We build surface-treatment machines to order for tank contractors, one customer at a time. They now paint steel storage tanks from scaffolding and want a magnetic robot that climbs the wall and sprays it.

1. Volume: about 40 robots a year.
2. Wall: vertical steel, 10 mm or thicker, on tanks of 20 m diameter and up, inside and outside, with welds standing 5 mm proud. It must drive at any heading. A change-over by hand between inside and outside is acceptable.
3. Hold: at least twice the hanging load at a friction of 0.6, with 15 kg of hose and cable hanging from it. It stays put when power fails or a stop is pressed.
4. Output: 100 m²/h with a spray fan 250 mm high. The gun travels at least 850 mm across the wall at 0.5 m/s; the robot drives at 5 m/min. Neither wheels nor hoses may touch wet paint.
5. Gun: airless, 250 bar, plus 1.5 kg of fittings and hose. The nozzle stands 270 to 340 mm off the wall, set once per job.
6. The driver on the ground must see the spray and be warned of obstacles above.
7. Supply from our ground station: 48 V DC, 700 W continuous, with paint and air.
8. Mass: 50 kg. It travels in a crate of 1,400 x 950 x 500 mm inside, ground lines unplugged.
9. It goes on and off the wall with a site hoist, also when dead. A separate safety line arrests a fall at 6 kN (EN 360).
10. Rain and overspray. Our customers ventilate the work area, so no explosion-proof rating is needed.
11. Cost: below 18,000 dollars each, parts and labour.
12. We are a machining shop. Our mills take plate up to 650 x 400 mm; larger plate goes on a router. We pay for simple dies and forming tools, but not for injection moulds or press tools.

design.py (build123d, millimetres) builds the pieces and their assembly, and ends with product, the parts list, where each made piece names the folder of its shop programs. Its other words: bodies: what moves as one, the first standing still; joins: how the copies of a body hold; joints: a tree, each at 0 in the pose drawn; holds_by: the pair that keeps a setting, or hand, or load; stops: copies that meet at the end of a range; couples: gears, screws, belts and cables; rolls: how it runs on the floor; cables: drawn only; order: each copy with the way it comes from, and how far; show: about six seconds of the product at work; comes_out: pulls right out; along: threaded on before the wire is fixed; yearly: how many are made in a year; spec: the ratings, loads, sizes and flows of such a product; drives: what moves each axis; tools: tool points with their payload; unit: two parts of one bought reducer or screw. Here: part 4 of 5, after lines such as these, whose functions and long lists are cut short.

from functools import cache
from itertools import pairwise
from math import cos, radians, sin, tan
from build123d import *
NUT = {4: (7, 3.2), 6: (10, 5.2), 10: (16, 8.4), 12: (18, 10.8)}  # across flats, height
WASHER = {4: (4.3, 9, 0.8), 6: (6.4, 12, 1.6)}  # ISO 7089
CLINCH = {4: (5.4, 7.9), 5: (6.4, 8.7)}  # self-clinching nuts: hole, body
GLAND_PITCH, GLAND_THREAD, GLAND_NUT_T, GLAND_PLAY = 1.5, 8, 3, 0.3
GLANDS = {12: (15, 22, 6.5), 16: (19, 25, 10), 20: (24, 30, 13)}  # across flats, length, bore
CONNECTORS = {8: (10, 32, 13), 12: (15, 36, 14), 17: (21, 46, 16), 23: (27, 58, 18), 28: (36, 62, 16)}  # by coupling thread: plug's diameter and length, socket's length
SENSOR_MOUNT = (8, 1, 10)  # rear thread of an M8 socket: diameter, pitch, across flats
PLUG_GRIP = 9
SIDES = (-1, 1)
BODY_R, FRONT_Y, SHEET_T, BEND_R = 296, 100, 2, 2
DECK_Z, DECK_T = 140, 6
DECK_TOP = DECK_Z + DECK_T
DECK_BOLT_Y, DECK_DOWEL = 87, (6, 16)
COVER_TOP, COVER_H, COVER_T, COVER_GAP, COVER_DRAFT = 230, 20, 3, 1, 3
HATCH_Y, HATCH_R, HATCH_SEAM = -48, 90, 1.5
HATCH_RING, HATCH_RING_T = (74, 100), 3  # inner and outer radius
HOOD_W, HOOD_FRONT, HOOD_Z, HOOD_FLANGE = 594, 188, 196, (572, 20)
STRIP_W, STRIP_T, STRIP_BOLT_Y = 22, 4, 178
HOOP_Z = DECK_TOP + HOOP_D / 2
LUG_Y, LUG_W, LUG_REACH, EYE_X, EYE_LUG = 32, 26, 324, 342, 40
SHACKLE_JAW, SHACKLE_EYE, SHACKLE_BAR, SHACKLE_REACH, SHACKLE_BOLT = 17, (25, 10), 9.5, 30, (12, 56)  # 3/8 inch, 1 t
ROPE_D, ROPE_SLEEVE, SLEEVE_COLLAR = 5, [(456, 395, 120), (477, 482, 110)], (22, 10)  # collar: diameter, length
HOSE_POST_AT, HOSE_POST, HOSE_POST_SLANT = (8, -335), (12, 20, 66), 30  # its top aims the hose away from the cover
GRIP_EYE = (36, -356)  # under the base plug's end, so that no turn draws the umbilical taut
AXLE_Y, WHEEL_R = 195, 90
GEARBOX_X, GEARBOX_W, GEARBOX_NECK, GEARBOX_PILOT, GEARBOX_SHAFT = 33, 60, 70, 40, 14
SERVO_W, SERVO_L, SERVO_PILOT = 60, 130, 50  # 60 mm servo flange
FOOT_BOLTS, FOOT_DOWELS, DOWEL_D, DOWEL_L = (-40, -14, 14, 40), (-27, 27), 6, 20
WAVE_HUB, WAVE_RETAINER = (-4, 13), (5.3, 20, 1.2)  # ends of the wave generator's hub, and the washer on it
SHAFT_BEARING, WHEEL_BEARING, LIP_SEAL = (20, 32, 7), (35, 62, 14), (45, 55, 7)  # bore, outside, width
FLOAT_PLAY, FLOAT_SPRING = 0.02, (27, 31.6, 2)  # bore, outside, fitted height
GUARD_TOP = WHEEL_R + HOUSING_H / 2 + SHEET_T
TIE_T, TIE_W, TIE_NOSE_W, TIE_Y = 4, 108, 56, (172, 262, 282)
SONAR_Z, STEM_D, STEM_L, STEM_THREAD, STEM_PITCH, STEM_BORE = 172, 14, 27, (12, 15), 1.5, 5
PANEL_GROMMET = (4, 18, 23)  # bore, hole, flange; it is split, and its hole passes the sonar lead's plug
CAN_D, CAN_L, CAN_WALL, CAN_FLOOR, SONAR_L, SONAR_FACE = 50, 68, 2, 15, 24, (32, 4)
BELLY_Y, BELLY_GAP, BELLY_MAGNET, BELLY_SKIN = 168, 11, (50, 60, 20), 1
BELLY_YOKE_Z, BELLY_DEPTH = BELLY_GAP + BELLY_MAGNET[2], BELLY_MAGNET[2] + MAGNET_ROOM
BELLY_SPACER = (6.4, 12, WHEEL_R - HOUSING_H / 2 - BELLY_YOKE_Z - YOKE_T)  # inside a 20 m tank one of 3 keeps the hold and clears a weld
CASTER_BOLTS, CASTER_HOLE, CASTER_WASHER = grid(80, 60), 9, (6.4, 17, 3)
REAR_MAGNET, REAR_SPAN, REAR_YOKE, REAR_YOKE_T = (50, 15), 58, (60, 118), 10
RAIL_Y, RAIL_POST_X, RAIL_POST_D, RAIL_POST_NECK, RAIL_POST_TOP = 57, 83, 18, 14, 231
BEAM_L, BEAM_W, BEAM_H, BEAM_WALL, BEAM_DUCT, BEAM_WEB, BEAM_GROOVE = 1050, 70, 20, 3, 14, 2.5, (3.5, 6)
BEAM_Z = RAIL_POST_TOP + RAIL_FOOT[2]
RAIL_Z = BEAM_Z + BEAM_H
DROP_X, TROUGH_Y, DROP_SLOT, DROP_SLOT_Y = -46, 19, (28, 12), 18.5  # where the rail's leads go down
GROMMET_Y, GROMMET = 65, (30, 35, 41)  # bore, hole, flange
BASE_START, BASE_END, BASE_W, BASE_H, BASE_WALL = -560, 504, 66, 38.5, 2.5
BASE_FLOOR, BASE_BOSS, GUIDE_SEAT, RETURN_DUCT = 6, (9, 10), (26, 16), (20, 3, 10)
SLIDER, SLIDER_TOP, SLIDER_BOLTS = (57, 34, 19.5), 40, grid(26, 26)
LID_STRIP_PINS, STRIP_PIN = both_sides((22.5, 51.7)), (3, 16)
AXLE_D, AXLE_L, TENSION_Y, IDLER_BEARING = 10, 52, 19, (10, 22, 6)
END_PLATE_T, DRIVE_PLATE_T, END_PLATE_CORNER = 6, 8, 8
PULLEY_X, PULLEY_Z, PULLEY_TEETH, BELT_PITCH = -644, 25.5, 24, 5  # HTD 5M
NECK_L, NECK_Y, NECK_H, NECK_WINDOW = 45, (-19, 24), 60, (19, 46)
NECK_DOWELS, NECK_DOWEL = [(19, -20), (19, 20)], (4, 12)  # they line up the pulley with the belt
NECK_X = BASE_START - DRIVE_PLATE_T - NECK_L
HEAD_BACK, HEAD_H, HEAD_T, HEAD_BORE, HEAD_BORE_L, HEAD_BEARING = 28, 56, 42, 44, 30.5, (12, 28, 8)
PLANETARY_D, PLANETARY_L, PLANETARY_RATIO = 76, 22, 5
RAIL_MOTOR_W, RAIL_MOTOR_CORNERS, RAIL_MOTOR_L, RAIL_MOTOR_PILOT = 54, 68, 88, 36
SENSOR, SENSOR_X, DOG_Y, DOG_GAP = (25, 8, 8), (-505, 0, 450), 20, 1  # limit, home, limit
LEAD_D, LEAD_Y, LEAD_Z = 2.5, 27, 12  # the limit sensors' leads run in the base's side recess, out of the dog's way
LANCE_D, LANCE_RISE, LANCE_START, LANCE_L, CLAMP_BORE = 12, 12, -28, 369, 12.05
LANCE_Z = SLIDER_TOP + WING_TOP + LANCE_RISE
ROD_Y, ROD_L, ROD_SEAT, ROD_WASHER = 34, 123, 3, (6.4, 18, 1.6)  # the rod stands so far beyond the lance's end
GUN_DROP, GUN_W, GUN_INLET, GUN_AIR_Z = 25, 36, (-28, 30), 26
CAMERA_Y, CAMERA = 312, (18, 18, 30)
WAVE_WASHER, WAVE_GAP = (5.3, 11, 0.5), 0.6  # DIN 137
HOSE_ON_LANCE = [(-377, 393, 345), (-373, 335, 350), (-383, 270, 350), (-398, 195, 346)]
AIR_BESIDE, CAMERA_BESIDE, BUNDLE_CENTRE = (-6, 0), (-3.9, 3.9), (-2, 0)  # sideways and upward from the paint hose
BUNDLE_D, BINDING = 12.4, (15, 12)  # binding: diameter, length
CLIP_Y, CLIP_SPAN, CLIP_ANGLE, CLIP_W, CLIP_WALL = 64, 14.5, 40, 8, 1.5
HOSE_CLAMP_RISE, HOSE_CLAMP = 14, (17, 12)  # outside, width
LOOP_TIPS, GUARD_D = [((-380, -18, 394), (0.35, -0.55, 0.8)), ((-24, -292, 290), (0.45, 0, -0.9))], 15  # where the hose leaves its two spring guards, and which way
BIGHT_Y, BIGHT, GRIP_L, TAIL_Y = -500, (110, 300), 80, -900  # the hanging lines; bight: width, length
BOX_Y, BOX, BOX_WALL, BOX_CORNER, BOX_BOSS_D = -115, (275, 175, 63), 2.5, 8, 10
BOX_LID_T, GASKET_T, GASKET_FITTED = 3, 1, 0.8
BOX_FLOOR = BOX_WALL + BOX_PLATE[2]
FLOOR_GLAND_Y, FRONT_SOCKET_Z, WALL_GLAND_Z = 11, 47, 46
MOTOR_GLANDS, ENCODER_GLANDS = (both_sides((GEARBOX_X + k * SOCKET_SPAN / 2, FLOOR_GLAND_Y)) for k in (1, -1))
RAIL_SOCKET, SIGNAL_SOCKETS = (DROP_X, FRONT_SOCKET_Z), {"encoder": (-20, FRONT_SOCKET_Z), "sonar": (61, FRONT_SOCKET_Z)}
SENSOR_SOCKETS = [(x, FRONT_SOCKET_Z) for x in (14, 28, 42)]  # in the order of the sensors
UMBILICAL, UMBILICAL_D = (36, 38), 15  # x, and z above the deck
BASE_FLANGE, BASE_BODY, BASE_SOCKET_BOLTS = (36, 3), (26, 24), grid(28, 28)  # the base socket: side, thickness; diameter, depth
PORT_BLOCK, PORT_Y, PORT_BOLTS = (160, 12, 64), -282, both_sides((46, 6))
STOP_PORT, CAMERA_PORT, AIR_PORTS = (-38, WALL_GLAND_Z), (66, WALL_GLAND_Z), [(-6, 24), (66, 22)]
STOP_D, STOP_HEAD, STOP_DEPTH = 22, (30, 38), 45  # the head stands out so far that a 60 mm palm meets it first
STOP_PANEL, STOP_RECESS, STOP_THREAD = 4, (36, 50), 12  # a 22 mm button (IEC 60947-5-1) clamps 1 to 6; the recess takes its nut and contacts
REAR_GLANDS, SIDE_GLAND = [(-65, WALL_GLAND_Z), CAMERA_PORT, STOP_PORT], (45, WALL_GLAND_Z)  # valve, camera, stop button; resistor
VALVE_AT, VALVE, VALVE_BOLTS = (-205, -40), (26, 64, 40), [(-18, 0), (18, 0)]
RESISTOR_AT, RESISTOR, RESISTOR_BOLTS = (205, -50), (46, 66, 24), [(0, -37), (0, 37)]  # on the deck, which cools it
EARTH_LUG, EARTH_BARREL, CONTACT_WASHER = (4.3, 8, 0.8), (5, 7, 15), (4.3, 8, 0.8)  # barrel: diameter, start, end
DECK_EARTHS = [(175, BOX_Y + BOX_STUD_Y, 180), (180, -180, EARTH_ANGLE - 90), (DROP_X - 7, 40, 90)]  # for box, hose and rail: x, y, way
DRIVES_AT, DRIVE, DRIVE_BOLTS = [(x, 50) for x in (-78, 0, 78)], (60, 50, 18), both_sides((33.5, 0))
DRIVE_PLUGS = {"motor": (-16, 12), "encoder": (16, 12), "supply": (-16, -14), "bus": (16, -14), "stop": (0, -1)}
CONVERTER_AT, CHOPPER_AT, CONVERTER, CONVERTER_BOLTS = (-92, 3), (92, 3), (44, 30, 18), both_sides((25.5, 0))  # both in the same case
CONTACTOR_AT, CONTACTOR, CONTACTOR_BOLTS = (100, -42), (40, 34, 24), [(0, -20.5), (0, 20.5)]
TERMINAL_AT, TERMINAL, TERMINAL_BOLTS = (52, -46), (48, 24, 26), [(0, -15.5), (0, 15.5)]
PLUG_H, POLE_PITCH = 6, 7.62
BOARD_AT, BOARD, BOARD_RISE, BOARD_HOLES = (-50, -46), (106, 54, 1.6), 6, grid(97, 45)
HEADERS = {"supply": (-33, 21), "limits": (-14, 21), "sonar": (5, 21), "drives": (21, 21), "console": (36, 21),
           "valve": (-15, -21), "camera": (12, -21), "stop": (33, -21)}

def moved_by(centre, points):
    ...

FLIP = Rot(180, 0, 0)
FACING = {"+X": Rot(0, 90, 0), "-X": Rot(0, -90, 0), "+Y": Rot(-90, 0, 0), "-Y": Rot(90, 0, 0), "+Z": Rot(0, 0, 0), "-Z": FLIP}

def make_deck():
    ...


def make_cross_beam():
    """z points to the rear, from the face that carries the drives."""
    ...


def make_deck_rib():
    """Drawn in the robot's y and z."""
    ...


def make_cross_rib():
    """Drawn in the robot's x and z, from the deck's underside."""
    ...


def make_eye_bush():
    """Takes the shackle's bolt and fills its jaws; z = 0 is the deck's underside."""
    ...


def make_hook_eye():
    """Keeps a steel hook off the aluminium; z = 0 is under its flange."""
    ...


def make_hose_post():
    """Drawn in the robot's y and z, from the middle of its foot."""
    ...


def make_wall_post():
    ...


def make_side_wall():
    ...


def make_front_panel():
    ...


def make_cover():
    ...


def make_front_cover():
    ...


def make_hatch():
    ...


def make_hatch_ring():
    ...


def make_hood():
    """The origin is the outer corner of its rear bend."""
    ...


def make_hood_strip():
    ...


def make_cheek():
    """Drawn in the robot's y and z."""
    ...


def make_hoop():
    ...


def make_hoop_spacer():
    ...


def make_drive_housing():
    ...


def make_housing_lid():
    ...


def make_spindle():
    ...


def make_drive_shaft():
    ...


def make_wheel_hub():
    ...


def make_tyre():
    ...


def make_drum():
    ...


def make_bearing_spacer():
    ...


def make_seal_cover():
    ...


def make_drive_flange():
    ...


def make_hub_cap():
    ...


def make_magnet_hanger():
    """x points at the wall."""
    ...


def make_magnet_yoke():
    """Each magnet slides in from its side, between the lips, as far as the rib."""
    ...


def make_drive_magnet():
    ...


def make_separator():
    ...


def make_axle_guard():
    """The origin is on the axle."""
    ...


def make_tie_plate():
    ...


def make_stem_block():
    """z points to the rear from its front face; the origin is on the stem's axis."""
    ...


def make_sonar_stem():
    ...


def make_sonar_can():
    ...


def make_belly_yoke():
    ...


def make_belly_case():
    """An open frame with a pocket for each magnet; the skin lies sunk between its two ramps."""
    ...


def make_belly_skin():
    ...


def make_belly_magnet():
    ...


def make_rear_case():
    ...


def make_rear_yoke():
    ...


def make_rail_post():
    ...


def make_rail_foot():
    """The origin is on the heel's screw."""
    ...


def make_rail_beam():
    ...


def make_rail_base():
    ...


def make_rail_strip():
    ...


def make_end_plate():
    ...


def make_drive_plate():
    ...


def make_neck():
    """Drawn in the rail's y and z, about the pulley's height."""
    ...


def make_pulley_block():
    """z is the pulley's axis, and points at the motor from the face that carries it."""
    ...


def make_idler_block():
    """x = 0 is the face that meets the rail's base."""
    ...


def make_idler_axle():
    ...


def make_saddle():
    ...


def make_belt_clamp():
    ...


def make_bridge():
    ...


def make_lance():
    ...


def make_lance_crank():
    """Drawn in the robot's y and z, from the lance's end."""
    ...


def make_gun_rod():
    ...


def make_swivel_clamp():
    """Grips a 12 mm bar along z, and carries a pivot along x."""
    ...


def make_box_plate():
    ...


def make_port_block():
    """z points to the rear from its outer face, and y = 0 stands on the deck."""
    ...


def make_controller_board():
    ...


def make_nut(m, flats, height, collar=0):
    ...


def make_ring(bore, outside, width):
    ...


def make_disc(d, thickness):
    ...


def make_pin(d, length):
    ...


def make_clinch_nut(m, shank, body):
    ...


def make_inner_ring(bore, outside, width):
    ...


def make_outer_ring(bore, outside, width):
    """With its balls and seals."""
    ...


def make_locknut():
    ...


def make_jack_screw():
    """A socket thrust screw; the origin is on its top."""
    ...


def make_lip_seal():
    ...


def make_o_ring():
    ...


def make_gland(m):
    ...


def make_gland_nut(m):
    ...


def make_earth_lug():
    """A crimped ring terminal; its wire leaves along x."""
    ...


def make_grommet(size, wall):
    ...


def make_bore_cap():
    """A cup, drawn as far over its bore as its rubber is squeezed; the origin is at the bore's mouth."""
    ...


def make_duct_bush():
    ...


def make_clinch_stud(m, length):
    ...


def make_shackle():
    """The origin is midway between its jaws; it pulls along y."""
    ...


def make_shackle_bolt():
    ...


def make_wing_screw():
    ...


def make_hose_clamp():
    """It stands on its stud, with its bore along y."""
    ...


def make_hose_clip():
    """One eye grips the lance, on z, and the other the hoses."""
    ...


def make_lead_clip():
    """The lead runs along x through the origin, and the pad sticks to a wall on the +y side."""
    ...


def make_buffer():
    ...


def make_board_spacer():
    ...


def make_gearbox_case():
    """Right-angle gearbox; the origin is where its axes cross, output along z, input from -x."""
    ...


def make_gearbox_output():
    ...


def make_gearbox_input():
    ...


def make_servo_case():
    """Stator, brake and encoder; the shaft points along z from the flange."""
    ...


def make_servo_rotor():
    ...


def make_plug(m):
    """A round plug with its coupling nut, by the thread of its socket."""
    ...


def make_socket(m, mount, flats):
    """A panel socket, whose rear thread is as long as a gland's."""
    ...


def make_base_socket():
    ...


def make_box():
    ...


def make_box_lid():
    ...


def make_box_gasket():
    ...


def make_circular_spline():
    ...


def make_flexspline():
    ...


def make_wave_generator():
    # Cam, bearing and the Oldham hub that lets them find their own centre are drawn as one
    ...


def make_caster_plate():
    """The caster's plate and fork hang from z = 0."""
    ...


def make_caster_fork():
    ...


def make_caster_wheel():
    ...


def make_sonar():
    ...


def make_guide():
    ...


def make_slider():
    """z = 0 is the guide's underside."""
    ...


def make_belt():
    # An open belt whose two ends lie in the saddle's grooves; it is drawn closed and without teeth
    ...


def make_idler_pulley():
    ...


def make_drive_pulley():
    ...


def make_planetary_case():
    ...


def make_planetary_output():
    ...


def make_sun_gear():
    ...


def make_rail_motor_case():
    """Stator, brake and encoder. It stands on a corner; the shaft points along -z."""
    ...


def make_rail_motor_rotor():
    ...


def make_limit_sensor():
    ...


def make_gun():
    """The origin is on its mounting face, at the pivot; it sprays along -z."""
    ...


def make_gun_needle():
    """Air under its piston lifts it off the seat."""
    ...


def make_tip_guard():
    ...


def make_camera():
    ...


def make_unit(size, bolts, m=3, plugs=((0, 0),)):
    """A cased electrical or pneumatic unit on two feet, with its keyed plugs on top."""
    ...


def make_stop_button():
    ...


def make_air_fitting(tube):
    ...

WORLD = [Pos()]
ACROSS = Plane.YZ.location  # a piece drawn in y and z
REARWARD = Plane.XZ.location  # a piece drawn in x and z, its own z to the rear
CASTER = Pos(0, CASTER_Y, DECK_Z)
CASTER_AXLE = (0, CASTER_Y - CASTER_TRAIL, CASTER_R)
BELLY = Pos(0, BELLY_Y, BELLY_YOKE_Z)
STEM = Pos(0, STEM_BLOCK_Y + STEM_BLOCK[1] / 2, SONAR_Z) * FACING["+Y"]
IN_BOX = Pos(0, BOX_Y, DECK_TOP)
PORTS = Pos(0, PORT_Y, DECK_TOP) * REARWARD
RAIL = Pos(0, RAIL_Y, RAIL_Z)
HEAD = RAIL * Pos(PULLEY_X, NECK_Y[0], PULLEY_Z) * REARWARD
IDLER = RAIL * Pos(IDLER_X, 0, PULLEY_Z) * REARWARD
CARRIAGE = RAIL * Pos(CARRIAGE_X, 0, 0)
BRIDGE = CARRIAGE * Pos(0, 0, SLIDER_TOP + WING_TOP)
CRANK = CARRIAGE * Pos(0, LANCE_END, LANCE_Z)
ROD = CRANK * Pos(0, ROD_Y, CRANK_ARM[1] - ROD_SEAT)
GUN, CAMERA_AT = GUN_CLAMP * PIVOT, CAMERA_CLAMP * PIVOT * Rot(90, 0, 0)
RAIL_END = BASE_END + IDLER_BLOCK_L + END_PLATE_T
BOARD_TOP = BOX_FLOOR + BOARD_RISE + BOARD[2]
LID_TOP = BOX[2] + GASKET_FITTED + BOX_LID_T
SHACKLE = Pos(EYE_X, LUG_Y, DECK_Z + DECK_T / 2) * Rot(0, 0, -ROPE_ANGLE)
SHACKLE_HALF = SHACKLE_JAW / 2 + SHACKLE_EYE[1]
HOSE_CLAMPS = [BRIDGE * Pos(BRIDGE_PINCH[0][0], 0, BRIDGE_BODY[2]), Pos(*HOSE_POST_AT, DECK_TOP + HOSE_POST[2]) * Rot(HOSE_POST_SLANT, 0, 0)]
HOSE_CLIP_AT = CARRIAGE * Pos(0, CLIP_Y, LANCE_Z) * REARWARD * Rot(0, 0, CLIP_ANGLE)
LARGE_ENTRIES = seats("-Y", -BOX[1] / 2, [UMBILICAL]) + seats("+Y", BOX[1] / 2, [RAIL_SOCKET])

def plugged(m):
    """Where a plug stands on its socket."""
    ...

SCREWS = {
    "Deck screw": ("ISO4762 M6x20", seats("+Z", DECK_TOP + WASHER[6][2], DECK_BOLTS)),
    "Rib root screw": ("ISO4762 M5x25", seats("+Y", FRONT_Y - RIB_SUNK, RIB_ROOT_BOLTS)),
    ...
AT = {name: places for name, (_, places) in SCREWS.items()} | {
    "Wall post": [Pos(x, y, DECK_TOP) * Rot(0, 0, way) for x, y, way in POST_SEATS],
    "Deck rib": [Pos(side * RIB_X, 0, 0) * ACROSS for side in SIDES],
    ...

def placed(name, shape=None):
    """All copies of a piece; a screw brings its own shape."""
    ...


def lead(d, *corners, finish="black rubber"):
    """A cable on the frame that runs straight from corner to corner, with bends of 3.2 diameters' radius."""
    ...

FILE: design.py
def hose(d, *points, finish="black rubber"):
    """A line that hangs freely through (body, place), or (body, place, way) where a fitting aims it."""
    places = [Vector(p[1]) for p in points]
    through = []
    for k, (body, _, *way) in enumerate(points):
        here, before, after = places[k], places[max(k - 1, 0)], places[min(k + 1, len(places) - 1)]
        heading = sum((step.normalized() for step in (here - before, after - here) if step.length), Vector())
        through.append([body, list(here), list((Vector(way[0]) if way else heading).normalized())])
    return {"d": d, "finish": finish, "through": through}


def joined(first, second):
    return first | {"through": first["through"] + second["through"][1:]}


def boxed(x, y, z):
    return (x, y + BOX_Y, z + DECK_TOP)


def plug_at(centre, size, plug=(0, 0)):
    return boxed(centre[0] + plug[0], centre[1] + plug[1], BOX_FLOOR + size[2] + PLUG_H)


def drive_plug(k, name):
    return plug_at(DRIVES_AT[k], DRIVE, DRIVE_PLUGS[name])


def header(name):
    return boxed(*moved_by(BOARD_AT, [HEADERS[name]])[0], BOARD_TOP)


def over(end):
    """The corner above a plug, at the height where the leads run under the box's lid."""
    return (end[0], end[1], DECK_TOP + BOX[2] - 6)


def arch(d, start, end, finish="black rubber"):
    return lead(d, start, over(start), over(end), end, finish=finish)


def pole(plug, side):
    """The positive (1) or the negative (-1) pole of a 48 V power plug."""
    return (plug[0] + side * POLE_PITCH / 2, *plug[1:])


def port(at, y):
    return (at[0], y, DECK_TOP + at[1])


def plug_end(m):
    """How far the end of a plug stands off its panel."""
    return CONNECTORS[m][2] - PLUG_GRIP + CONNECTORS[m][1]


def into_socket(m, at, straight=12):
    """The last two corners of a lead that is plugged into the box's front."""
    y = BOX_Y + BOX[1] / 2 + plug_end(m)
    return [port(at, y + straight), port(at, y)]


def inward(d, start, end, finish="black rubber"):
    """From an entry in the box's front or rear, square across, and down to a plug."""
    return lead(d, start, (start[0], end[1], start[2]), (*end[:2], start[2]), end, finish=finish)


def socket_tail(d, at, end):
    return inward(d, port(at, BOX_Y + BOX[1] / 2 - GLAND_THREAD), end)


def servo_leads(k):
    """The power cable loses its sheath inside the gland, and its cores go on to the drive."""
    rear, (motor, encoder) = AXLE_Y - GEARBOX_NECK - SERVO_L, (drive_plug(2 * k, name) for name in ("motor", "encoder"))
    (x, y, z), small = boxed(*MOTOR_GLANDS[k], GLAND_THREAD + 2), ENCODER_GLANDS[k][0]
    return [lead(9.5, (x, rear - plug_end(23), WHEEL_R), (x, y, WHEEL_R), (x, y, z), finish="orange rubber"),
            arch(6, (x, y, z), motor, "orange rubber"),
            lead(6, (small, rear - plug_end(12), WHEEL_R), (small, y, WHEEL_R), over((small, y)), over(encoder), encoder, finish="green rubber")]

def rail_motor_lead(d, dy, outside, corner_x, last):
    y, z = RAIL_Y + dy, BEAM_Z + BEAM_H / 2 + 2
    return lead(d, *outside, (corner_x, y, z), (DROP_X, y, z), port(RAIL_SOCKET, y), *last)


def sensor_lead(k, clipped=False):
    x, y, z = SENSOR_X[k], RAIL_Y + TROUGH_Y, RAIL_Z + BASE_FLOOR + SENSOR[2] / 2
    drop, entry = DROP_X + 3 * (k - 1), into_socket(8, SENSOR_SOCKETS[k])
    way = 1 if x < drop else -1
    start = x + way * SENSOR[0] / 2
    detour = [(start + way * 6, y, z), (start + way * 24, *RECESS), (drop - way * 18, *RECESS)] if clipped else []
    return lead(LEAD_D, (start, y, z), *detour, (drop, y, z), (drop, y, entry[0][2]), *entry)


def wire_end(k):
    """Where the wire leaves an earth lug."""
    return tuple((AT["Earth lug"][k] * Pos(EARTH_BARREL[2], 0, EARTH_BARREL[0] / 2)).position)


def bond(*corners):
    return lead(3.5, *corners, finish="#9fb52a plastic")


def down_to_deck(start, k):
    return [start, (*start[:2], wire_end(k)[2]), wire_end(k)]


def on_gun(x, y, z):
    return tuple((GUN * Pos(x, y, z)).position)


def beside(through, dx, dz):
    """The points of a line that is bound to the paint hose."""
    points = []
    for body, at, way in through:
        sideways = Vector(0, 0, 1).cross(Vector(way)).normalized()
        points.append((body, Vector(at) + sideways * dx + Vector(way).cross(sideways) * dz, way))
    return points


def held_in(body, ring, way=(0, -1, 0)):
    """The paint hose's point where the bundle passes through a ring."""
    return beside([(body, ring.position, Vector(way).normalized())], -BUNDLE_CENTRE[0], 0)[0]


def sleeve(d, length, body, centre, way):
    """A short, thick place on a line."""
    return hose(d, *[(body, Vector(centre) + Vector(way).normalized() * side * length / 2) for side in SIDES])


def binding(point):
    """Tape wound round the bundle of hoses."""
    return sleeve(*BINDING, *beside([point], *BUNDLE_CENTRE)[0])


def spring_guard(clamp, tip, side):
    """A coil round the bundle, from a hose clamp's face on that side to the point tip."""
    (body, centre, way), end = beside([clamp, tip], *BUNDLE_CENTRE)
    return hose(GUARD_D, *[(body, centre + Vector(way) * side * HOSE_CLAMP[1] / 2, way), end][::side])


def bight(x, z):
    """The slack of a hanging line, between the robot and the support grip."""
    return [("frame", (x + out, BIGHT_Y - k * BIGHT[1] / 2, z), (0, -1, 0)) for k, out in enumerate((0, BIGHT[0], 0))]


TERMINAL_PLUGS = {"umbilical": (-16, -7.5), "power": (0, -7.5), "earth": (16, -7.5), "console": (-8, 6), "converter": (8, 6)}
CONTACTOR_PLUGS = {"in": (-10, -8), "coil": (10, -8), "out": (10, 8), "auxiliary": (-10, 8)}
CONVERTER_PLUGS = {"in": (-11, 0), "out": (11, 0)}
RESISTOR_PLUG = (0, BOX_Y + SIDE_GLAND[0] - RESISTOR_AT[1])
terminal = {name: plug_at(TERMINAL_AT, TERMINAL, at) for name, at in TERMINAL_PLUGS.items()}
contactor = {name: plug_at(CONTACTOR_AT, CONTACTOR, at) for name, at in CONTACTOR_PLUGS.items()}
converter = {name: plug_at(CONVERTER_AT, CONVERTER, at) for name, at in CONVERTER_PLUGS.items()}
chopper = {name: plug_at(CHOPPER_AT, CONVERTER, at) for name, at in CONVERTER_PLUGS.items()}
MOTOR_SIDE, MOTOR_Z = PULLEY_X + RAIL_MOTOR_CORNERS / 2, RAIL_Z + PULLEY_Z
VALVE_REAR, VALVE_TOP = VALVE_AT[1] - VALVE[1] / 2, DECK_TOP + VALVE[2] + PLUG_H
RECESS = (RAIL_Y + LEAD_Y, RAIL_Z + LEAD_Z)
TAIL_X, TAIL_Z, GRIP_Y = UMBILICAL[0], DECK_TOP + UMBILICAL[1], BIGHT_Y - BIGHT[1]
OVER_TAIL = TAIL_Z + 14

# The paint hose is a 1/8 inch whip for 35 MPa, which may bend at a radius of 25. With the trigger air and the camera's lead it is fast in
# the clip on the lance, the clamp on the bridge and the clamp on the hose post, and slides through nothing. Between the two clamps it is
# a free loop of 715, for spans of 660 at the left stop, 420 in the middle and 630 at the right. The loop arches away from the wall, 20 or more
# clear of the cover, and with a spring guard at each clamp it bends at a radius of 50 at the least; it is drawn in one position
PAINT_HOSE = hose(8, ("gun", on_gun(*GUN_INLET, 0), (0, 1, 0)), ("gun", on_gun(2, 62, 7), (1, 0, 0.3)), *[("carriage", p) for p in HOSE_ON_LANCE],
                  held_in("carriage", HOSE_CLIP_AT * Pos(CLIP_SPAN, 0, 0)), held_in("carriage", HOSE_CLAMPS[0] * Pos(0, 0, HOSE_CLAMP_RISE)),
                  ("carriage", *LOOP_TIPS[0]), ("frame", *LOOP_TIPS[1]),
                  held_in("frame", HOSE_CLAMPS[1] * Pos(0, 0, HOSE_CLAMP_RISE), (0, -1, -tan(radians(HOSE_POST_SLANT)))),
                  ("frame", (TAIL_X - 12, -410, OVER_TAIL + 2), (0.25, -1, -0.1)), *bight(TAIL_X, OVER_TAIL), ("frame", (TAIL_X, TAIL_Y, OVER_TAIL)))
BUNDLE = PAINT_HOSE["through"][2:-4]


def back_up(at, y, turn):
    """Out of the bundle, toward the wall at the place turn, and back up behind the umbilical to a port."""
    return [("frame", turn, (0, 0, -1)), ("frame", Vector(turn) + (16, 26, -18), (0.6, 1, 0)), ("frame", port(at, y), (0, 1, 0))]


# Supply rails
#   48 V, 25 A from the ground box, by the umbilical (2 x 6 mm2, earth, CAN, video and the 24 V stop loop) and the base plug to the terminal block.
#   48 V switched, 25 A, from the safety contactor to the three servo drives (8 A rated, 20 A peak, each with an output for its motor's brake).
#   These leads and the chopper's are single cores of 4 mm2: red from the contactor, and black back to the terminal block's 0 V.
#   24 V, 2.5 A from the converter (fused at 3 A) to the controller board, which makes 12 V, 5 V and 3.3 V.
# Loads
#   Left and right roller servos (6.5 A, 20 A peak) with their brakes: first and third drive, by orange cables of 4 x 1 and 2 x 0.5 mm2 and
#   M23 plugs; their encoders: green leads and M12 plugs.
#   Rail servo (6 A, 18 A peak) with its brake: second drive, by a cable of 4 x 0.75 and 2 x 0.34 mm2 in the beam's duct and an M17 plug;
#   its encoder: the thin lead beside it.
#   Braking resistor: the chopper, which connects it only while the switched rail is over 54 V. It takes 290 W in pulses and 73 W at most on average.
#   Two limit sensors, home sensor, sonar, camera and gun valve: the board's headers of those names. Each sensor has an M8 plug of its own
#   and the camera an M12; the sonar is wired on the bench to a socket in its stem block, and the lead from there has an M12 plug at each end.
#   Stop button: in series with the console's stop and the resistor's thermal switch in the contactor's coil, so that each cuts the drives and drops
#   the brakes; the gun valve is fed through the contactor's auxiliary contact, so the gun shuts too, and the board reads that contact.
#   The same contact feeds each drive's safe-torque-off input, against the bus lead's 0 V. That input cuts the brake's output too, so the brakes
#   drop even while the descending robot's motors keep the switched rail alive.
# Earth
#   From the terminal block by the box's stud to the deck, and from there to the rail and to the side wall's stud, which takes the paint hose's bond.
CABLES = [
    hose(UMBILICAL_D, ("frame", port(UMBILICAL, PORT_Y - plug_end(28))), *bight(TAIL_X, TAIL_Z), ("frame", port(UMBILICAL, TAIL_Y))),
    lead(12, port(UMBILICAL, PORT_Y + BASE_BODY[1]), port(UMBILICAL, terminal["umbilical"][1] - 4.5)),
    arch(4, pole(terminal["power"], 1), contactor["in"], "red rubber"),
    *[arch(4, contactor["out"], pole(drive_plug(k, "supply"), 1), "red rubber") for k in range(3)],
    *[arch(4, pole(terminal["power"], -1), pole(drive_plug(k, "supply"), -1)) for k in range(3)],
    arch(3, terminal["converter"], converter["in"], "red rubber"),
    arch(3, converter["out"], header("supply"), "red rubber"),
    arch(3, terminal["console"], header("console"), "blue rubber"),
    arch(3, header("drives"), drive_plug(0, "bus"), "blue rubber"),
    *[arch(3, drive_plug(k, "bus"), drive_plug(k + 1, "bus"), "blue rubber") for k in range(2)],
    arch(4, pole(drive_plug(2, "supply"), 1), pole(chopper["in"], 1), "red rubber"),
    arch(4, pole(drive_plug(2, "supply"), -1), pole(chopper["in"], -1)),
    lead(5, chopper["out"], (*chopper["out"][:2], DECK_TOP + WALL_GLAND_Z + 6), boxed(chopper["out"][0], *SIDE_GLAND), boxed(RESISTOR_AT[0], *SIDE_GLAND),
         boxed(RESISTOR_AT[0], SIDE_GLAND[0], RESISTOR[2] + PLUG_H)),
    arch(3, terminal["console"], contactor["coil"], "yellow rubber"),
    arch(3, chopper["out"], contactor["coil"], "yellow rubber"),
    arch(3, contactor["auxiliary"], header("stop"), "yellow rubber"),
    arch(3, contactor["auxiliary"], drive_plug(2, "stop"), "yellow rubber"),
    *[arch(3, drive_plug(k + 1, "stop"), drive_plug(k, "stop"), "yellow rubber") for k in range(2)],
    lead(4, port(STOP_PORT, PORT_Y + STOP_DEPTH), port(STOP_PORT, BOX_Y - 60), over(contactor["coil"]), contactor["coil"], finish="yellow rubber"),
    *servo_leads(0),
    *servo_leads(1),
    rail_motor_lead(7, -2.25, [(MOTOR_SIDE, -20, MOTOR_Z), (-582, 22, 249)], BASE_START + 8, into_socket(17, RAIL_SOCKET)[1:]),
    rail_motor_lead(4.5, 3.5, [(MOTOR_SIDE, -4, MOTOR_Z), (-584, -2, 274), (-574, 32, 249)], BASE_START - 4, into_socket(12, SIGNAL_SOCKETS["encoder"])),
    socket_tail(4.5, RAIL_SOCKET, drive_plug(1, "motor")),
    socket_tail(4, SIGNAL_SOCKETS["encoder"], drive_plug(1, "encoder")),
    sensor_lead(0, clipped=True),
    sensor_lead(1),
    sensor_lead(2, clipped=True),
    *[socket_tail(2, at, tuple(Vector(header("limits")) + (0, 2 * (1 - k), 0))) for k, at in enumerate(SENSOR_SOCKETS)],
    lead(4, (0, STEM.position.Y + STEM_L + CAN_L - SONAR_L, SONAR_Z), (0, TIE_Y[0] + GLAND_THREAD, SONAR_Z)),
    lead(4, (0, TIE_Y[0] - plug_end(12), SONAR_Z), (0, 70, SONAR_Z), *into_socket(12, SIGNAL_SOCKETS["sonar"])),
    socket_tail(3, SIGNAL_SOCKETS["sonar"], header("sonar")),
    lead(3, (*VALVE_AT, VALVE_TOP), (*VALVE_AT, VALVE_TOP + 14), (-190, -170, 200), port((-120, WALL_GLAND_Z), -236), port(REAR_GLANDS[0], -236),
         port(REAR_GLANDS[0], header("valve")[1]), header("valve")),
    inward(3, port(CAMERA_PORT, PORT_Y + GLAND_THREAD), header("camera")),
    bond(terminal["earth"], over(terminal["earth"]), over(wire_end(4)), wire_end(4)),
    bond(*down_to_deck(wire_end(6), 0)),
    bond(*down_to_deck(wire_end(5), 1)),
    bond(wire_end(3), *down_to_deck((DECK_EARTHS[2][0], *wire_end(3)[1:]), 2)),
    PAINT_HOSE,
    spring_guard(BUNDLE[5], BUNDLE[6], 1),
    spring_guard(BUNDLE[8], BUNDLE[7], -1),
    # Support grip: a mesh sleeve round hose, umbilical and air line, whose wire hangs their weight in the deck's eye. The robot turns up to
    # 90 degrees each way, which takes 35 of the 85 that the bights have to spare. The wire's snap hook is drawn as a loop
    hose(28, ("frame", (TAIL_X, GRIP_Y, TAIL_Z + 5)), ("frame", (TAIL_X, GRIP_Y - GRIP_L, TAIL_Z + 5))),
    hose(3, ("frame", (TAIL_X, GRIP_Y, TAIL_Z - 10)),
         *[("frame", (GRIP_EYE[0], GRIP_EYE[1] - back, DECK_Z + DECK_T / 2 + up), way)
           for back, up, way in ((70, 2, (0, 1, -0.1)), (18, -15, (0, 1, 0)), (3, 0, (0, 0, 1)), (18, 15, (0, -1, 0)), (70, 5, (0, -1, 0)))], finish="steel"),
    # trigger air, from the gun to the valve
    joined(hose(4, ("gun", on_gun(-GUN_W / 2, GUN_INLET[1], GUN_AIR_Z), (0, 1, 0)), ("gun", on_gun(4, 52, 24), (1, 0, 0)), *beside(BUNDLE, *AIR_BESIDE),
                *back_up(AIR_PORTS[1], PORT_Y - 14, (20, -446, 180)), finish="#232a44 plastic"),
           lead(4, port(AIR_PORTS[1], PORT_Y - 14), port(AIR_PORTS[1], -250), port((10, 12), -250), port((-140, 12), -238), port((-211, 26), -150), port((-211, 26), VALVE_REAR))),
    # camera
    hose(3, ("camera", tuple((CAMERA_AT * Pos(-CAMERA[0] / 2, 0, CAMERA[2] / 2)).position), (0, 0, 1)), ("camera", (-444, 381, 378), (0, 1, 0)),
         ("gun", on_gun(-14, 34, 50), (0.5, 1, 0)), ("gun", on_gun(12, 52, 38), (1, -0.2, -0.3)), *beside(BUNDLE, *CAMERA_BESIDE),
         *back_up(CAMERA_PORT, PORT_Y - plug_end(12), (24, -440, 186))),
    *[binding(BUNDLE[k]) for k in (1, 9)],
    # air supply
    joined(hose(6, *[("frame", p, (0, 1, 0)) for p in ((TAIL_X - 10, TAIL_Y, TAIL_Z + 7), (TAIL_X - 10, GRIP_Y, TAIL_Z + 7), (-BIGHT[0], BIGHT_Y - BIGHT[1] / 2, 176),
                                                       (-10, BIGHT_Y, 164), (-13, -400, 166), port(AIR_PORTS[0], -335))], finish="#d9cfc4 plastic"),
           lead(6, port(AIR_PORTS[0], -335), port(AIR_PORTS[0], -246), port((-136, 24), -229), port((-199, 24), -146), port((-199, 24), VALVE_REAR))),
    # the paint hose's bond, from its coupling in the grip to the side wall's stud
    hose(2.5, *[(body, p, (0, 1, 0)) for body, p, _ in reversed(bight(TAIL_X + 9, TAIL_Z + 9))], ("frame", (TAIL_X + 10, -390, TAIL_Z), (0, 1, 0)),
         ("frame", (TAIL_X + 34, -356, 181), (1, 0.2, 0)), ("frame", (120, -346, 178)), ("frame", (170, -324, 178)), ("frame", (203, -278, 184)), ("frame", (212, -230, 203), (0, 1, 0)),
         ("frame", wire_end(7), (0, 0, -1)), finish="#b8a888 plastic"),
    # Safety rope: sheathed sling, swaged sleeve with its collars, and wire. The wire is 7 x 19 of grade 1770, which breaks at 16 kN, and at 14 in
    # the sleeve; EN 360 asks 12 of a lifeline that arrests with 6.
    hose(9, ("shackle", tuple((SHACKLE * Pos(0, SHACKLE_REACH + (SHACKLE_JAW + SHACKLE_EYE[1] + SHACKLE_BAR) / 2, 0)).position)), ("frame", (388, 194, 150)),
         ("frame", (430, 315, 132)), ("frame", ROPE_SLEEVE[0])),
    hose(16, *[("frame", end) for end in ROPE_SLEEVE]),
    *[sleeve(*SLEEVE_COLLAR, "frame", end, Vector(ROPE_SLEEVE[1]) - ROPE_SLEEVE[0]) for end in ROPE_SLEEVE],
    hose(ROPE_D, ("frame", ROPE_SLEEVE[1]), ("frame", (530, 700, 90)), finish="dark grey paint"),
]

if __name__ == "__main__":
    assembly = Compound(children=[
        Pos(0, 0, DECK_Z) * make_deck(),  # Deck-1
        Pos(0, FRONT_Y, WHEEL_R) * REARWARD * make_cross_beam(),  # Cross beam-1
        *placed("Deck rib", make_deck_rib()),  # Deck rib
        *placed("Cross rib", make_cross_rib()),  # Cross rib
        *placed("Deck dowel", make_pin(*DECK_DOWEL)),  # Deck dowel
        *placed("Deck washer", make_ring(*WASHER[6])),  # Deck washer
        *placed("Panel washer", make_ring(*WASHER[4])),  # Panel washer
        Pos(0, 0, DECK_TOP) * make_side_wall(),  # Side wall-1
        Pos(0, FRONT_Y, DECK_TOP) * make_front_panel(),  # Front panel-1
        *placed("Wall post", make_wall_post()),  # Wall post
        Pos(0, 0, COVER_TOP - COVER_H) * make_cover(),  # Cover-1
        Pos(0, 0, COVER_TOP - COVER_H) * make_front_cover(),  # Front cover-1
        Pos(0, HATCH_Y, COVER_TOP - COVER_T) * make_hatch(),  # Hatch-1
        Pos(0, HATCH_Y, COVER_TOP - COVER_T - HATCH_RING_T) * make_hatch_ring(),  # Hatch ring-1
        Pos(DROP_X, GROMMET_Y, COVER_TOP - COVER_T) * make_grommet(GROMMET, COVER_T),  # Grommet-1
        Pos(0, FRONT_Y, HOOD_Z + SHEET_T) * make_hood(),  # Hood-1
        Pos(0, HOOD_FRONT - STRIP_W / 2, HOOD_Z + SHEET_T) * make_hood_strip(),  # Hood strip-1
        *placed("Hood nut", make_clinch_nut(4, *CLINCH[4])),  # Hood nut
        *placed("Cheek", make_cheek()),  # Cheek
        Pos(0, 0, HOOP_Z) * make_hoop(),  # Hoop-1
        *placed("Hoop spacer", make_hoop_spacer()),  # Hoop spacer
        Pos(EYE_X, LUG_Y, DECK_Z) * make_eye_bush(),  # Eye bush-1
        SHACKLE * make_shackle(),  # Rope eye-1
        SHACKLE * Pos(0, 0, SHACKLE_HALF) * make_shackle_bolt(),  # Shackle bolt-1
        SHACKLE * Pos(0, 0, -SHACKLE_HALF) * FLIP * make_nut(12, *NUT[12], 3.6),  # Eye nut-1
        *placed("Hook eye", make_hook_eye()),  # Hook eye
        Pos(*HOSE_POST_AT, DECK_TOP) * ACROSS * make_hose_post(),  # Hose post-1
        *placed("Drive housing", make_drive_housing()),  # Drive housing
        *placed("Housing lid", make_housing_lid()),  # Housing lid
        *placed("Housing O-ring", make_o_ring()),  # Housing O-ring
        *placed("Module dowel", make_pin(DOWEL_D, DOWEL_L)),  # Module dowel
        *placed("Servo stator", make_servo_case()),  # Servo stator
        *placed("Servo rotor", make_servo_rotor()),  # Servo rotor
        *placed("Servo plug", make_plug(23)),  # Servo plug
        *placed("Encoder plug", make_plug(12)),  # Encoder plug
        *placed("Gearbox case", make_gearbox_case()),  # Gearbox case
        *placed("Gearbox input", make_gearbox_input()),  # Gearbox input
        *placed("Gearbox output", make_gearbox_output()),  # Gearbox output
        *placed("Wave generator", make_wave_generator()),  # Wave generator
        *placed("Wave washer", make_ring(*WAVE_RETAINER)),  # Wave washer
        *placed("Circular spline", make_circular_spline()),  # Circular spline
        *placed("Flexspline", make_flexspline()),  # Flexspline
        *placed("Drive shaft", make_drive_shaft()),  # Drive shaft
        *placed("Shaft bearing inner", make_inner_ring(*SHAFT_BEARING)),  # Shaft bearing inner
        *placed("Shaft bearing outer", make_outer_ring(*SHAFT_BEARING)),  # Shaft bearing outer
        *placed("Bearing spring", make_ring(*FLOAT_SPRING)),  # Bearing spring
        *placed("Spindle", make_spindle()),  # Spindle
        *placed("Wheel bearing inner", make_inner_ring(*WHEEL_BEARING)),  # Wheel bearing inner
        *placed("Wheel bearing outer", make_outer_ring(*WHEEL_BEARING)),  # Wheel bearing outer
        *placed("Locknut", make_locknut()),  # Locknut
        *placed("Bearing spacer", make_bearing_spacer()),  # Bearing spacer
        *placed("Jack screw", make_jack_screw()),  # Jack screw
        *placed("Wheel hub", make_wheel_hub()),  # Wheel hub
        *placed("Tyre", make_tyre()),  # Tyre
        *placed("Drum", make_drum()),  # Drum
        *placed("Seal cover", make_seal_cover()),  # Seal cover
        *placed("Lip seal", make_lip_seal()),  # Lip seal
        *placed("Drive flange", make_drive_flange()),  # Drive flange
        *placed("Hub cap", make_hub_cap()),  # Hub cap
        *placed("Magnet hanger", make_magnet_hanger()),  # Magnet hanger
        *placed("Magnet yoke", make_magnet_yoke()),  # Magnet yoke
        *placed("Separator", make_separator()),  # Separator
        *placed("Drive magnet", make_drive_magnet()),  # Drive magnet
        Pos(0, AXLE_Y, WHEEL_R) * make_axle_guard(),  # Axle guard-1
        *placed("Guard nut", make_clinch_nut(5, *CLINCH[5])),  # Guard nut
        Pos(0, 0, GUARD_TOP) * make_tie_plate(),  # Tie plate-1
        Pos(STEM.position) * REARWARD * make_stem_block(),  # Stem block-1
        STEM * make_sonar_stem(),  # Sonar stem-1
        STEM * Pos(0, 0, STEM_L) * make_sonar_can(),  # Sonar can-1
        STEM * Pos(0, 0, STEM_L + CAN_L - SONAR_L) * make_sonar(),  # Sonar-1
        CASTER * make_caster_plate(),  # Caster plate-1
        CASTER * make_caster_fork(),  # Caster fork-1
        Pos(CASTER_AXLE) * FACING["+X"] * make_caster_wheel(),  # Caster wheel-1
        *placed("Caster stud", make_clinch_stud(6, 25)),  # Caster stud
        *placed("Caster washer", make_ring(*CASTER_WASHER)),  # Caster washer
        *placed("Caster nut", make_nut(6, *NUT[6], 1.8)),  # Caster nut
        BELLY * make_belly_yoke(),  # Belly yoke-1
        BELLY * make_belly_case(),  # Belly case-1
        BELLY * Pos(0, 0, -BELLY_DEPTH - BELLY_SKIN) * make_belly_skin(),  # Belly skin-1
        *placed("Belly magnet", make_belly_magnet()),  # Belly magnet
        *placed("Belly spacer", make_ring(*BELLY_SPACER)),  # Belly spacer
        *placed("Rear magnet case", make_rear_case()),  # Rear magnet case
        *placed("Rear yoke", make_rear_yoke()),  # Rear yoke
        *placed("Rear magnet", make_disc(*REAR_MAGNET)),  # Rear magnet
        *placed("Stud nut", make_nut(10, *NUT[10])),  # Stud nut
        IN_BOX * make_box(),  # Electronics box-1
        IN_BOX * Pos(0, 0, BOX[2] - (GASKET_T - GASKET_FITTED) / 2) * make_box_gasket(),  # Box gasket-1
        IN_BOX * Pos(0, 0, LID_TOP - BOX_LID_T) * make_box_lid(),  # Box lid-1
        *placed("Box gland", make_gland(12)),  # Box gland
        *placed("Motor gland", make_gland(16)),  # Motor gland
        IN_BOX * LARGE_ENTRIES[0] * make_gland(20),  # Umbilical gland-1
        IN_BOX * LARGE_ENTRIES[1] * make_socket(17, 20, GLANDS[20][0]),  # Rail socket-1
        IN_BOX * LARGE_ENTRIES[1] * plugged(17) * make_plug(17),  # Rail plug-1
        *placed("Signal socket", make_socket(12, 12, GLANDS[12][0])),  # Signal socket
        *placed("Signal plug", make_plug(12)),  # Signal plug
        *placed("Sensor socket", make_socket(8, SENSOR_MOUNT[0], SENSOR_MOUNT[2])),  # Sensor socket
        *placed("Sensor plug", make_plug(8)),  # Sensor plug
        *placed("Sensor socket nut", make_nut(SENSOR_MOUNT[0], SENSOR_MOUNT[2], GLAND_NUT_T)),  # Sensor socket nut
        *placed("Box gland nut", make_gland_nut(12)),  # Box gland nut
        *placed("Motor gland nut", make_gland_nut(16)),  # Motor gland nut
        *placed("Large gland nut", make_gland_nut(20)),  # Large gland nut
        *placed("Contact washer", make_ring(*CONTACT_WASHER)),  # Contact washer
        *placed("Earth lug", make_earth_lug()),  # Earth lug
        *placed("Earth nut", make_nut(4, *NUT[4])),  # Earth nut
        IN_BOX * Pos(0, 0, BOX_WALL) * make_box_plate(),  # Box plate-1
        *placed("Servo drive", make_unit(DRIVE, DRIVE_BOLTS, plugs=DRIVE_PLUGS.values())),  # Servo drive
        IN_BOX * Pos(*CONVERTER_AT, BOX_FLOOR) * make_unit(CONVERTER, CONVERTER_BOLTS, plugs=CONVERTER_PLUGS.values()),  # Converter-1
        IN_BOX * Pos(*CONTACTOR_AT, BOX_FLOOR) * make_unit(CONTACTOR, CONTACTOR_BOLTS, plugs=CONTACTOR_PLUGS.values()),  # Safety contactor-1
        IN_BOX * Pos(*TERMINAL_AT, BOX_FLOOR) * make_unit(TERMINAL, TERMINAL_BOLTS, plugs=TERMINAL_PLUGS.values()),  # Terminal block-1
        IN_BOX * Pos(*CHOPPER_AT, BOX_FLOOR) * make_unit(CONVERTER, CONVERTER_BOLTS, plugs=CONVERTER_PLUGS.values()),  # Brake chopper-1
        Pos(*RESISTOR_AT, DECK_TOP) * make_unit(RESISTOR, RESISTOR_BOLTS, 4, [RESISTOR_PLUG]),  # Braking resistor-1
        *placed("Board spacer", make_board_spacer()),  # Board spacer
        IN_BOX * Pos(*BOARD_AT, BOX_FLOOR + BOARD_RISE) * make_controller_board(),  # Controller board-1

        Pos(*VALVE_AT, DECK_TOP) * make_unit(VALVE, VALVE_BOLTS, 4),  # Gun valve-1
        PORTS * make_port_block(),  # Port block-1
        PORTS * Pos(*STOP_PORT) * make_stop_button(),  # Stop button-1
        PORTS * Pos(*STOP_PORT, -STOP_PANEL) * FLIP * make_ring(STOP_D, 28, 5),  # Stop button nut-1
        PORTS * Pos(*UMBILICAL) * make_base_socket(),  # Base socket-1
        PORTS * Pos(*UMBILICAL) * plugged(28) * make_plug(28),  # Base plug-1
        PORTS * Pos(*AIR_PORTS[0]) * make_air_fitting(6),  # Supply fitting-1
        PORTS * Pos(*AIR_PORTS[1]) * make_air_fitting(4),  # Trigger fitting-1
        Pos(0, FRONT_Y - SHEET_T, SONAR_Z) * FACING["+Y"] * make_grommet(PANEL_GROMMET, SHEET_T),  # Panel grommet-1
        *placed("Rail post", make_rail_post()),  # Rail post
        *placed("Rail foot", make_rail_foot()),  # Rail foot
        Pos(0, RAIL_Y, BEAM_Z) * make_rail_beam(),  # Rail beam-1
        Pos(-BEAM_L / 2, RAIL_Y, BEAM_Z + BEAM_H / 2) * FACING["-X"] * make_duct_bush(),  # Duct bush-1
        RAIL * make_rail_base(),  # Rail base-1
        RAIL * make_rail_strip(),  # Rail cover strip-1
        RAIL * Pos(0, 0, GUIDE_SEAT[1]) * make_guide(),  # Guide rail-1
        *placed("Limit sensor", make_limit_sensor()),  # Limit sensor
        *placed("Lead clip", make_lead_clip()),  # Lead clip
        *placed("Buffer", make_buffer()),  # Buffer
        RAIL * Pos(BASE_START - DRIVE_PLATE_T, 0, 0) * ACROSS * make_drive_plate(),  # Drive plate-1
        *placed("Strip pin", make_pin(*STRIP_PIN)),  # Strip pin
        RAIL * Pos(NECK_X, 0, PULLEY_Z) * ACROSS * make_neck(),  # Neck-1
        *placed("Neck dowel", make_pin(*NECK_DOWEL)),  # Neck dowel
        HEAD * make_pulley_block(),  # Pulley block-1
        HEAD * Pos(0, 0, -HEAD_T) * FLIP * make_bore_cap(),  # Bore cap-1
        HEAD * Pos(0, 0, -HEAD_BORE_L) * FLIP * make_inner_ring(*HEAD_BEARING),  # Pulley bearing inner-1
        HEAD * Pos(0, 0, -HEAD_BORE_L) * FLIP * make_outer_ring(*HEAD_BEARING),  # Pulley bearing outer-1
        HEAD * Pos(0, 0, NECK_Y[0]) * make_drive_pulley(),  # Drive pulley-1
        HEAD * make_planetary_case(),  # Planetary case-1
        HEAD * make_planetary_output(),  # Planetary output-1
        HEAD * make_sun_gear(),  # Planetary sun-1
        HEAD * Pos(0, 0, PLANETARY_L) * make_rail_motor_case(),  # Rail motor stator-1
        HEAD * Pos(0, 0, PLANETARY_L) * make_rail_motor_rotor(),  # Rail motor rotor-1
        RAIL * Pos(0, 0, PULLEY_Z) * REARWARD * make_belt(),  # Belt-1
        RAIL * Pos(BASE_END, 0, 0) * make_idler_block(),  # Idler block-1
        IDLER * make_idler_pulley(),  # Idler pulley-1
        IDLER * make_idler_axle(),  # Idler axle-1
        *placed("Idler bearing inner", make_inner_ring(*IDLER_BEARING)),  # Idler bearing inner
        *placed("Idler bearing outer", make_outer_ring(*IDLER_BEARING)),  # Idler bearing outer
        *placed("Idler shim", make_ring(AXLE_D, 13, 1)),  # Idler shim
        RAIL * Pos(RAIL_END - END_PLATE_T, 0, 0) * ACROSS * make_end_plate(),  # End plate-1
        CARRIAGE * Pos(0, 0, GUIDE_SEAT[1]) * make_slider(),  # Guide block-1
        CARRIAGE * Pos(0, 0, SLIDER_TOP) * make_saddle(),  # Saddle-1
        *placed("Sensor dog"),  # Sensor dog
        *placed("Belt clamp", make_belt_clamp()),  # Belt clamp
        BRIDGE * make_bridge(),  # Bridge-1
        *placed("Hose clamp", make_hose_clamp()),  # Hose clamp
        HOSE_CLIP_AT * make_hose_clip(),  # Hose clip-1
        CARRIAGE * Pos(0, LANCE_START, LANCE_Z) * FACING["+Y"] * make_lance(),  # Lance-1
        CRANK * ACROSS * make_lance_crank(),  # Lance crank-1
        ROD * make_gun_rod(),  # Gun rod-1
        ROD * Pos(0, 0, ROD_L) * make_ring(*ROD_WASHER),  # Stop washer-1
        *placed("Swivel clamp", make_swivel_clamp()),  # Swivel clamp
        *placed("Pivot washer", make_ring(*WAVE_WASHER)),  # Pivot washer
        GUN * make_gun(),  # Spray gun-1
        GUN * Pos(-GUN_W / 2, 0, 0) * make_gun_needle(),  # Gun needle-1
        GUN * Pos(-GUN_W / 2, 0, -16) * make_tip_guard(),  # Tip guard-1
        CAMERA_AT * make_camera(),  # Camera-1
        *placed("Deck screw"),  # Deck screw
        *placed("Rib root screw"),  # Rib root screw
        *placed("Rib joint screw"),  # Rib joint screw
        *placed("Rib top screw"),  # Rib top screw
        *placed("Panel foot screw"),  # Panel foot screw
        *placed("Hose post screw"),  # Hose post screw
        *placed("Post screw"),  # Post screw
        *placed("Rail post screw"),  # Rail post screw
        *placed("Wall screw"),  # Wall screw
        *placed("Cover screw"),  # Cover screw
        *placed("Hatch screw"),  # Hatch screw
        *placed("Cheek screw"),  # Cheek screw
        *placed("Hood screw"),  # Hood screw
        *placed("Strip screw"),  # Strip screw
        *placed("Panel screw"),  # Panel screw
        *placed("Hoop screw"),  # Hoop screw
        *placed("Hoop end screw"),  # Hoop end screw
        *placed("Module screw"),  # Module screw
        *placed("Lid screw"),  # Lid screw
        *placed("Gearbox screw"),  # Gearbox screw
        *placed("Servo screw"),  # Servo screw
        *placed("Wave screw"),  # Wave screw
        *placed("Spline screw"),  # Spline screw
        *placed("Flexspline screw"),  # Flexspline screw
        *placed("Spindle screw"),  # Spindle screw
        *placed("Seal cover screw"),  # Seal cover screw
        *placed("Flange screw"),  # Flange screw
        *placed("Cap screw"),  # Cap screw
        *placed("Drum screw"),  # Drum screw
        *placed("Yoke screw"),  # Yoke screw
        *placed("Hanger screw"),  # Hanger screw
        *placed("Guard screw"),  # Guard screw
        *placed("Tie screw"),  # Tie screw
        *placed("Stem block screw"),  # Stem block screw
        *placed("Belly case screw"),  # Belly case screw
        *placed("Belly screw"),  # Belly screw
        *placed("Rear yoke screw"),  # Rear yoke screw
        *placed("Magnet stud"),  # Magnet stud
        *placed("Box screw"),  # Box screw
        *placed("Box lid screw"),  # Box lid screw
        *placed("Unit screw"),  # Unit screw
        *placed("Board screw"),  # Board screw
        *placed("Valve screw"),  # Valve screw
        *placed("Resistor screw"),  # Resistor screw
        *placed("Earth screw"),  # Earth screw
        *placed("Earth stud"),  # Earth stud
        *placed("Socket screw"),  # Socket screw
        *placed("Port screw"),  # Port screw
        *placed("Heel screw"),  # Heel screw
        *placed("Beam screw"),  # Beam screw
        *placed("Foot screw"),  # Foot screw
        *placed("Base screw"),  # Base screw
        *placed("Guide screw"),  # Guide screw
        *placed("Sensor screw"),  # Sensor screw
        *placed("Drive plate screw"),  # Drive plate screw
        *placed("Neck screw"),  # Neck screw
        *placed("Planetary screw"),  # Planetary screw
        *placed("Rail motor screw"),  # Rail motor screw
        *placed("End plate screw"),  # End plate screw
        *placed("Tension screw"),  # Tension screw
        *placed("Rail strip screw"),  # Rail strip screw
        *placed("Saddle screw"),  # Saddle screw
        *placed("Belt screw"),  # Belt screw
        *placed("Bridge screw"),  # Bridge screw
        *placed("Pinch screw"),  # Pinch screw
        *placed("Crank screw"),  # Crank screw
        *placed("Rod screw"),  # Rod screw
        *placed("Stop screw"),  # Stop screw
        *placed("Clamp screw", make_wing_screw()),  # Clamp screw
        *placed("Pivot screw"),  # Pivot screw
    ])


# ================================================================ the product's description
def copies(*names):
    return [f"{name}-{k + 1}" for name in names for k in range(len(AT.get(name, WORLD)))]


def half(k, *names):
    """The copies that belong to the left (0) or right (1) drive module or magnet unit."""
    return [copy for name in names for copy in copies(name)[k * len(AT[name]) // 2:(k + 1) * len(AT[name]) // 2]]


def put(names, way=None, travel=40):
    return {"put": names} | ({"from": list(way), "travel": travel} if way else {})


def driven(names, travel=None):
    """Screws, nuts and glands go in along their own axes; those that point the same way share a step."""
    steps = {}
    for copy in names:
        name, number = copy.rsplit("-", 1)
        way = tuple(round(v, 4) + 0 for v in Plane(AT[name][int(number) - 1]).z_dir)
        length = travel or int(SCREWS[name][0].split("x")[1]) + 4
        steps.setdefault((way, length), []).append(copy)
    return [put(group, way, length) for (way, length), group in steps.items()]


def screws(*names):
    return [step for name in names for step in driven(copies(name))]


def earthed(k, fastener):
    """Toothed washer, lug and screw or nut of one earth point."""
    return [step for copy in (f"Contact washer-{k + 1}", f"Earth lug-{k + 1}", fastener) for step in driven([copy], 22)]


def group(name, steps, way, travel):
    return [{"group": name, "steps": steps}, put([f"@{name}"], way, travel)]


RIGHT, LEFT, AHEAD, BEHIND, ABOVE, BELOW = (1, 0, 0), (-1, 0, 0), (0, 1, 0), (0, -1, 0), (0, 0, 1), (0, 0, -1)
HANDS = ("left", "right")


def module_order(k):
    hand, outside, inside = HANDS[k], (SIDES[k], 0, 0), (-SIDES[k], 0, 0)
    own = lambda *names: half(k, *names)
    fit = lambda name: driven(own(name))
    hubs, tyres, drum_screws, magnets = own("Wheel hub"), own("Tyre"), own("Drum screw"), own("Drive magnet")
    spacers = own("Bearing spacer")
    bearings = [list(rings) for rings in zip(own("Wheel bearing inner"), own("Wheel bearing outer"))]
    wheel = lambda n, way: [put([hubs[n]]), {"put": [tyres[n]], "in_place": "poured"}, put(bearings[n], way, 70)]
    return [
        put(own("Drive housing")), put(own("Module dowel"), BEHIND), put(own("Spindle"), outside), *fit("Spindle screw"), put(own("Bearing spring"), inside, 70),
        *group(f"{hand} shaft", [put(own("Drive shaft")), put(own("Shaft bearing inner", "Shaft bearing outer"), outside, 160),
                                 put(own("Flexspline"), inside), *fit("Flexspline screw")], inside, 215),
        put(own("Circular spline"), inside), *fit("Spline screw"), put(own("Housing O-ring"), inside),
        *group(f"{hand} gear motor", [put(own("Gearbox case", "Gearbox input", "Gearbox output")), put(own("Housing lid"), outside), *fit("Gearbox screw"),
                                      put(own("Wave generator"), outside), put(own("Wave washer"), outside), *fit("Wave screw"),
                                      put(own("Servo stator", "Servo rotor"), BEHIND), *fit("Servo screw"), put(own("Servo plug", "Encoder plug"), BEHIND)], inside, 40),
        *fit("Lid screw"),
        *group(f"{hand} inner wheel", [*wheel(0, inside), put(own("Seal cover"), inside, 60), *fit("Seal cover screw"), put(own("Lip seal"), inside, 60)], outside, 180),
        put(spacers[:1], outside, 100),
        *group(f"{hand} magnet unit", [put(own("Magnet yoke")), put(own("Magnet hanger"), ABOVE), *fit("Yoke screw"), put(own("Separator"), BELOW),
                                       put(magnets[:1], inside, 45), put(magnets[1:], outside, 45)], outside, 130),
        *fit("Hanger screw"), put(spacers[1:], outside, 50), put(own("Drum"), outside, 140), *driven(drum_screws[:6]),
        *group(f"{hand} outer wheel", wheel(1, outside), outside, 70), *driven(drum_screws[6:]),
        put(own("Locknut"), outside, 60), put(own("Drive flange"), outside, 60), *fit("Flange screw"), put(own("Hub cap"), outside), *fit("Cap screw"),
    ]


def rear_magnet_order(k):
    """Each disc is let down onto the yoke as the belly's blocks are, on a brass screw in the stud's thread; the case goes over them."""
    nuts = copies("Stud nut")[2 * k:]
    return [put(half(k, "Rear yoke")), *[put([disc], BELOW, 60) for disc in half(k, "Rear magnet")], put(half(k, "Rear magnet case"), BELOW),
            *driven(half(k, "Rear yoke screw")), put(half(k, "Magnet stud"), ABOVE), put(nuts[:2], ABOVE, 130), put(nuts[4:6], ABOVE)]


# The empty frame is screwed to the yoke first. One block at a time is then held between two brass M8 screws, one through the yoke and one in
# a guide that is bolted to the yoke's ears, and is wound down its pocket from 60 away onto a film of epoxy; it pulls 1,150 N as it lands.
# Epoxy then fills the threads and the room over the blocks, and bonds the skin.
BELLY_ORDER = [
    put(["Belly yoke-1"]), put(["Belly case-1"], BELOW), *screws("Belly case screw"), *[put([block], BELOW, 60) for block in copies("Belly magnet")],
    put(["Belly skin-1"], BELOW), put(copies("Belly spacer"), ABOVE),
]
BOX_ORDER = [
    put(["Electronics box-1"]), *driven(copies("Box gland", "Motor gland", "Sensor socket") + copies("Signal socket")[:2], 15), put(["Umbilical gland-1"], BEHIND), put(["Rail socket-1"], AHEAD),
    *driven(copies("Box gland nut", "Motor gland nut", "Large gland nut", "Sensor socket nut"), 15), *earthed(4, "Earth stud-1"), *earthed(6, "Earth nut-1"),
]
PLATE_ORDER = [
    put(["Box plate-1"]), *driven(copies("Board spacer"), 15), put(copies("Servo drive", "Converter", "Brake chopper", "Safety contactor", "Terminal block"), ABOVE),
    *screws("Unit screw"), put(["Controller board-1"], ABOVE), *screws("Board screw"),
]
PORT_ORDER = [
    put(["Port block-1"]), put(copies("Stop button", "Base socket", "Supply fitting", "Trigger fitting") + ["Signal socket-3"], BEHIND, 55),
    put(["Stop button nut-1"], AHEAD), *screws("Socket screw"),
]
RAIL_ORDER = [
    put(["Rail base-1"]), {"put": copies("Lead clip"), "path": [[0, -8, 0], [0, 0, 40]]},
    put(["Guide rail-1"], ABOVE), *screws("Guide screw"), put(copies("Limit sensor"), ABOVE), *screws("Sensor screw"),
    *earthed(3, "Earth screw-4"), put(["Guide block-1"], LEFT, 180),
    put(["Saddle-1"], ABOVE), *screws("Saddle screw", "Sensor dog"),
    *group("drive end", [put(["Pulley block-1"]), put(["Pulley bearing inner-1", "Pulley bearing outer-1"], BEHIND, 50),
                         *group("neck", [put(["Neck-1"]), put(copies("Neck dowel")[:2], LEFT), put(copies("Neck dowel")[2:], RIGHT)], RIGHT, 40),
                         put(["Drive plate-1"], RIGHT), *screws("Neck screw"), put(copies("Strip pin") + copies("Buffer")[:2], RIGHT)], LEFT, 30), *screws("Drive plate screw"),
    *group("rail gear motor", [put(["Planetary case-1", "Planetary output-1", "Planetary sun-1"]), put(["Rail motor stator-1", "Rail motor rotor-1"], BEHIND),
                               *screws("Rail motor screw"), put(["Drive pulley-1"], AHEAD)], BEHIND, 50), *screws("Planetary screw"), put(["Bore cap-1"], AHEAD),
    *group("idler end", [put(["Idler block-1"]), put(copies("Buffer")[2:], LEFT),
                         *group("idler", [put(["Idler pulley-1"]), put(["Idler bearing inner-1", "Idler bearing outer-1"], AHEAD),
                                          put(["Idler bearing inner-2", "Idler bearing outer-2"], BEHIND)], ABOVE, 50),
                         put(copies("Idler shim"), ABOVE), put(["Idler axle-1"], BEHIND, 70)], RIGHT, 30),
    {"put": ["Belt-1"], "in_place": "threaded"}, put(copies("Belt clamp"), ABOVE), *screws("Belt screw"),
    {"put": ["Rail cover strip-1"], "path": [[10, 0, 0], [0, 0, 30]]}, put(["End plate-1"], RIGHT), *screws("End plate screw", "Tension screw", "Rail strip screw"),
    put(["Bridge-1"], ABOVE), *screws("Bridge screw"), put(["Hose clamp-1"], ABOVE),
]
